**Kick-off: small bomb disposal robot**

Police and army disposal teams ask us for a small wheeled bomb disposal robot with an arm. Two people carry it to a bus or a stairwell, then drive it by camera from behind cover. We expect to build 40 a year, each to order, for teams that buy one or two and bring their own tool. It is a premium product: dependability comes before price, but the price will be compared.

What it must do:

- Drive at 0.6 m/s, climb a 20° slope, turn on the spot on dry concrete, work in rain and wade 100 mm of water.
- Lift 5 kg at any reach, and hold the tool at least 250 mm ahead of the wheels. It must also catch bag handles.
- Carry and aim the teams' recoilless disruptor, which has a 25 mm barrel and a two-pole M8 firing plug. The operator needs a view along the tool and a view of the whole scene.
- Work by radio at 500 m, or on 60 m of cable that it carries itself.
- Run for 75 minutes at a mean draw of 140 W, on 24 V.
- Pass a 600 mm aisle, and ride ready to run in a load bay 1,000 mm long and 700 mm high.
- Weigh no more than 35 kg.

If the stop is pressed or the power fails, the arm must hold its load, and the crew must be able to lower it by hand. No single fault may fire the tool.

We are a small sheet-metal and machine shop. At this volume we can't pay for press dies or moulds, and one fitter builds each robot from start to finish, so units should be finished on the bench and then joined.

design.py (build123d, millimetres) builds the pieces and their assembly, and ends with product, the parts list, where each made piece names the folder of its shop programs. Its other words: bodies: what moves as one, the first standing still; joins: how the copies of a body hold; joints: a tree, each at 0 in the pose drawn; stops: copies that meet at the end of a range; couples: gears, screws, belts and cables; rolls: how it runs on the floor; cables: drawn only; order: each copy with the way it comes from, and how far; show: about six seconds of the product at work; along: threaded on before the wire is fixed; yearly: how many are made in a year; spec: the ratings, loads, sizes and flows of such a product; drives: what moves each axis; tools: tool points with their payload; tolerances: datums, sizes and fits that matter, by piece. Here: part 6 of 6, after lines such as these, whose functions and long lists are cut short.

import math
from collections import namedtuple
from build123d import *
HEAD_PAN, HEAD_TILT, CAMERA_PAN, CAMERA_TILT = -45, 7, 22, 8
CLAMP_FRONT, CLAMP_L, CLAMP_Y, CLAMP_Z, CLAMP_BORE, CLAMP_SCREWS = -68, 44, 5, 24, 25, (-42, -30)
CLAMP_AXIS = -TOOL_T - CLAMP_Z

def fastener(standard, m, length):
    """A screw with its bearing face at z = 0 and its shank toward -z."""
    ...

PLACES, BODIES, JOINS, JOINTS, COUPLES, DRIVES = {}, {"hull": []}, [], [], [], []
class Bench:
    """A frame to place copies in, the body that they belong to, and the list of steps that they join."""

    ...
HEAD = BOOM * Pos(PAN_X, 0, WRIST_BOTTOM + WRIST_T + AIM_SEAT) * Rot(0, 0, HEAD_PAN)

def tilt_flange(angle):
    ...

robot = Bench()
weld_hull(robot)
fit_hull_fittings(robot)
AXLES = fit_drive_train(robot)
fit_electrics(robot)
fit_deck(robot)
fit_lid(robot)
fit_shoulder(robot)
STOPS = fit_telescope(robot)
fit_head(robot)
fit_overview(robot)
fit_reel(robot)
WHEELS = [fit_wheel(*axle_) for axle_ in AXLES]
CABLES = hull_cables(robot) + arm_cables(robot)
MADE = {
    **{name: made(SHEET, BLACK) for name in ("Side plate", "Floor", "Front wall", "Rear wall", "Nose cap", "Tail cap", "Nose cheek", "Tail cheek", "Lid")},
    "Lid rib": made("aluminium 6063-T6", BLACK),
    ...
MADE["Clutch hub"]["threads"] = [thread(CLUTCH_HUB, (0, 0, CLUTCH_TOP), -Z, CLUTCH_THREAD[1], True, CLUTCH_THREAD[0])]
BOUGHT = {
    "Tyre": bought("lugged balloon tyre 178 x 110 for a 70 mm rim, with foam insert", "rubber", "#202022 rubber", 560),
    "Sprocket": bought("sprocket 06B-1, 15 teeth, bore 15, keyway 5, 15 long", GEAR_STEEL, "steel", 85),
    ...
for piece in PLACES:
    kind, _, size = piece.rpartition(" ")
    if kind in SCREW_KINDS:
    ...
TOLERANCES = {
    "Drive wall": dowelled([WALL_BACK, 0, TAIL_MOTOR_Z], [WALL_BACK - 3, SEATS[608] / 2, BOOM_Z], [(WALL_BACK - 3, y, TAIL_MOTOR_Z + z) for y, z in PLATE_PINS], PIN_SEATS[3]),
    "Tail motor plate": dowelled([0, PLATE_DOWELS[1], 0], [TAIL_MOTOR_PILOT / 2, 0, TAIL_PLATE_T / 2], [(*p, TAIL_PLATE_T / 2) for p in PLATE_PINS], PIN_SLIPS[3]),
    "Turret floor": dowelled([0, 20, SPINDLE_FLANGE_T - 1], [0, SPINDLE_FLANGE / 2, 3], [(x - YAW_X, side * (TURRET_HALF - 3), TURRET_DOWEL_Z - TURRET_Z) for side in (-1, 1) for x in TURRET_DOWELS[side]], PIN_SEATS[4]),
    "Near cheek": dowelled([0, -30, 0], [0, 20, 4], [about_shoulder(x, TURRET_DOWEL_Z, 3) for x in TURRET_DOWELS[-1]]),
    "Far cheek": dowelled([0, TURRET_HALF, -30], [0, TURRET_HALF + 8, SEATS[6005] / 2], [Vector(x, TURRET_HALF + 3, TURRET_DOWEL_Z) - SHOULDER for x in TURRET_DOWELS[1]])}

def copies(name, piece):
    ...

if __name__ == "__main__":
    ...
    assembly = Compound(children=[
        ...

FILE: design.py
        *copies("Thread lock cap screw M6x16", fastener("ISO4762", 6, 16)),  # Thread lock cap screw M6x16
        *copies("Thread lock countersunk screw M3x10", fastener("ISO10642", 3, 10)),  # Thread lock countersunk screw M3x10
        *copies("Thread lock countersunk screw M3x12", fastener("ISO10642", 3, 12)),  # Thread lock countersunk screw M3x12
        *copies("Thread lock countersunk screw M3x16", fastener("ISO10642", 3, 16)),  # Thread lock countersunk screw M3x16
        *copies("Thread lock countersunk screw M3x20", fastener("ISO10642", 3, 20)),  # Thread lock countersunk screw M3x20
        *copies("Thread lock countersunk screw M3x8", fastener("ISO10642", 3, 8)),  # Thread lock countersunk screw M3x8
        *copies("Thread lock countersunk screw M4x12", fastener("ISO10642", 4, 12)),  # Thread lock countersunk screw M4x12
        *copies("Thread lock countersunk screw M4x14", fastener("ISO10642", 4, 14)),  # Thread lock countersunk screw M4x14
        *copies("Thread lock countersunk screw M6x16", fastener("ISO10642", 6, 16)),  # Thread lock countersunk screw M6x16
        *copies("Thread lock painted screw M3x8", fastener("ISO10642", 3, 8)),  # Thread lock painted screw M3x8
        *copies("Thread lock set screw M3x4", fastener("ISO4026", 3, 4)),  # Thread lock set screw M3x4
        *copies("Thread lock set screw M4x4", fastener("ISO4026", 4, 4)),  # Thread lock set screw M4x4
        *copies("Thread lock set screw M4x5", fastener("ISO4026", 4, 5)),  # Thread lock set screw M4x5
    ])

product = {
    "name": "Wheeled bomb disposal robot with telescopic arm",
    "yearly": 40,
    "pieces": {**{name: {"folder": name.lower().replace(" ", "_"), **entry} for name, entry in MADE.items()}, **BOUGHT},
    "bodies": BODIES,
    "joins": JOINS,
    "joints": JOINTS,
    "stops": STOPS,
    "couples": COUPLES,
    "drives": DRIVES,
    "rolls": {"along": [-1, 0, 0], "wheels": WHEELS},
    "tools": [{"on": "Tool clamp-1", "at": Bench(HEAD * tilt_flange(HEAD_TILT)).point(CLAMP_FRONT + CLAMP_L / 2, CLAMP_Y, CLAMP_AXIS), "payload_kg": 5}],
    "cables": CABLES,
    "tolerances": TOLERANCES,
    "order": robot.steps,
    "show": [
        {"move": {"roll": 300, "shoulder": 35, "overview pan": -60, "reel": -250}, "seconds": 1.5},
        {"move": {"yaw": 45, "telescope": 260, "head pan": 45, "overview pan": -10, "overview tilt": -30}, "seconds": 1.5},
        {"move": {"shoulder": 8, "head tilt": -60}, "seconds": 1},
        {"move": {"shoulder": 60, "yaw": -30, "head tilt": -75, "head pan": 100, "overview tilt": 25}, "seconds": 1.5},
        {"move": {"roll": 0, "yaw": 0, "shoulder": 0, "telescope": 0, "head pan": 0, "head tilt": 0, "overview pan": 0, "overview tilt": 0, "reel": 0}, "seconds": 2}],
    "spec": {"grams": 35000, "size": [None, 510, None], "volts": 24, "watts": 140, "run_hours": 1.25, "use": "vehicle, outdoor"},
}
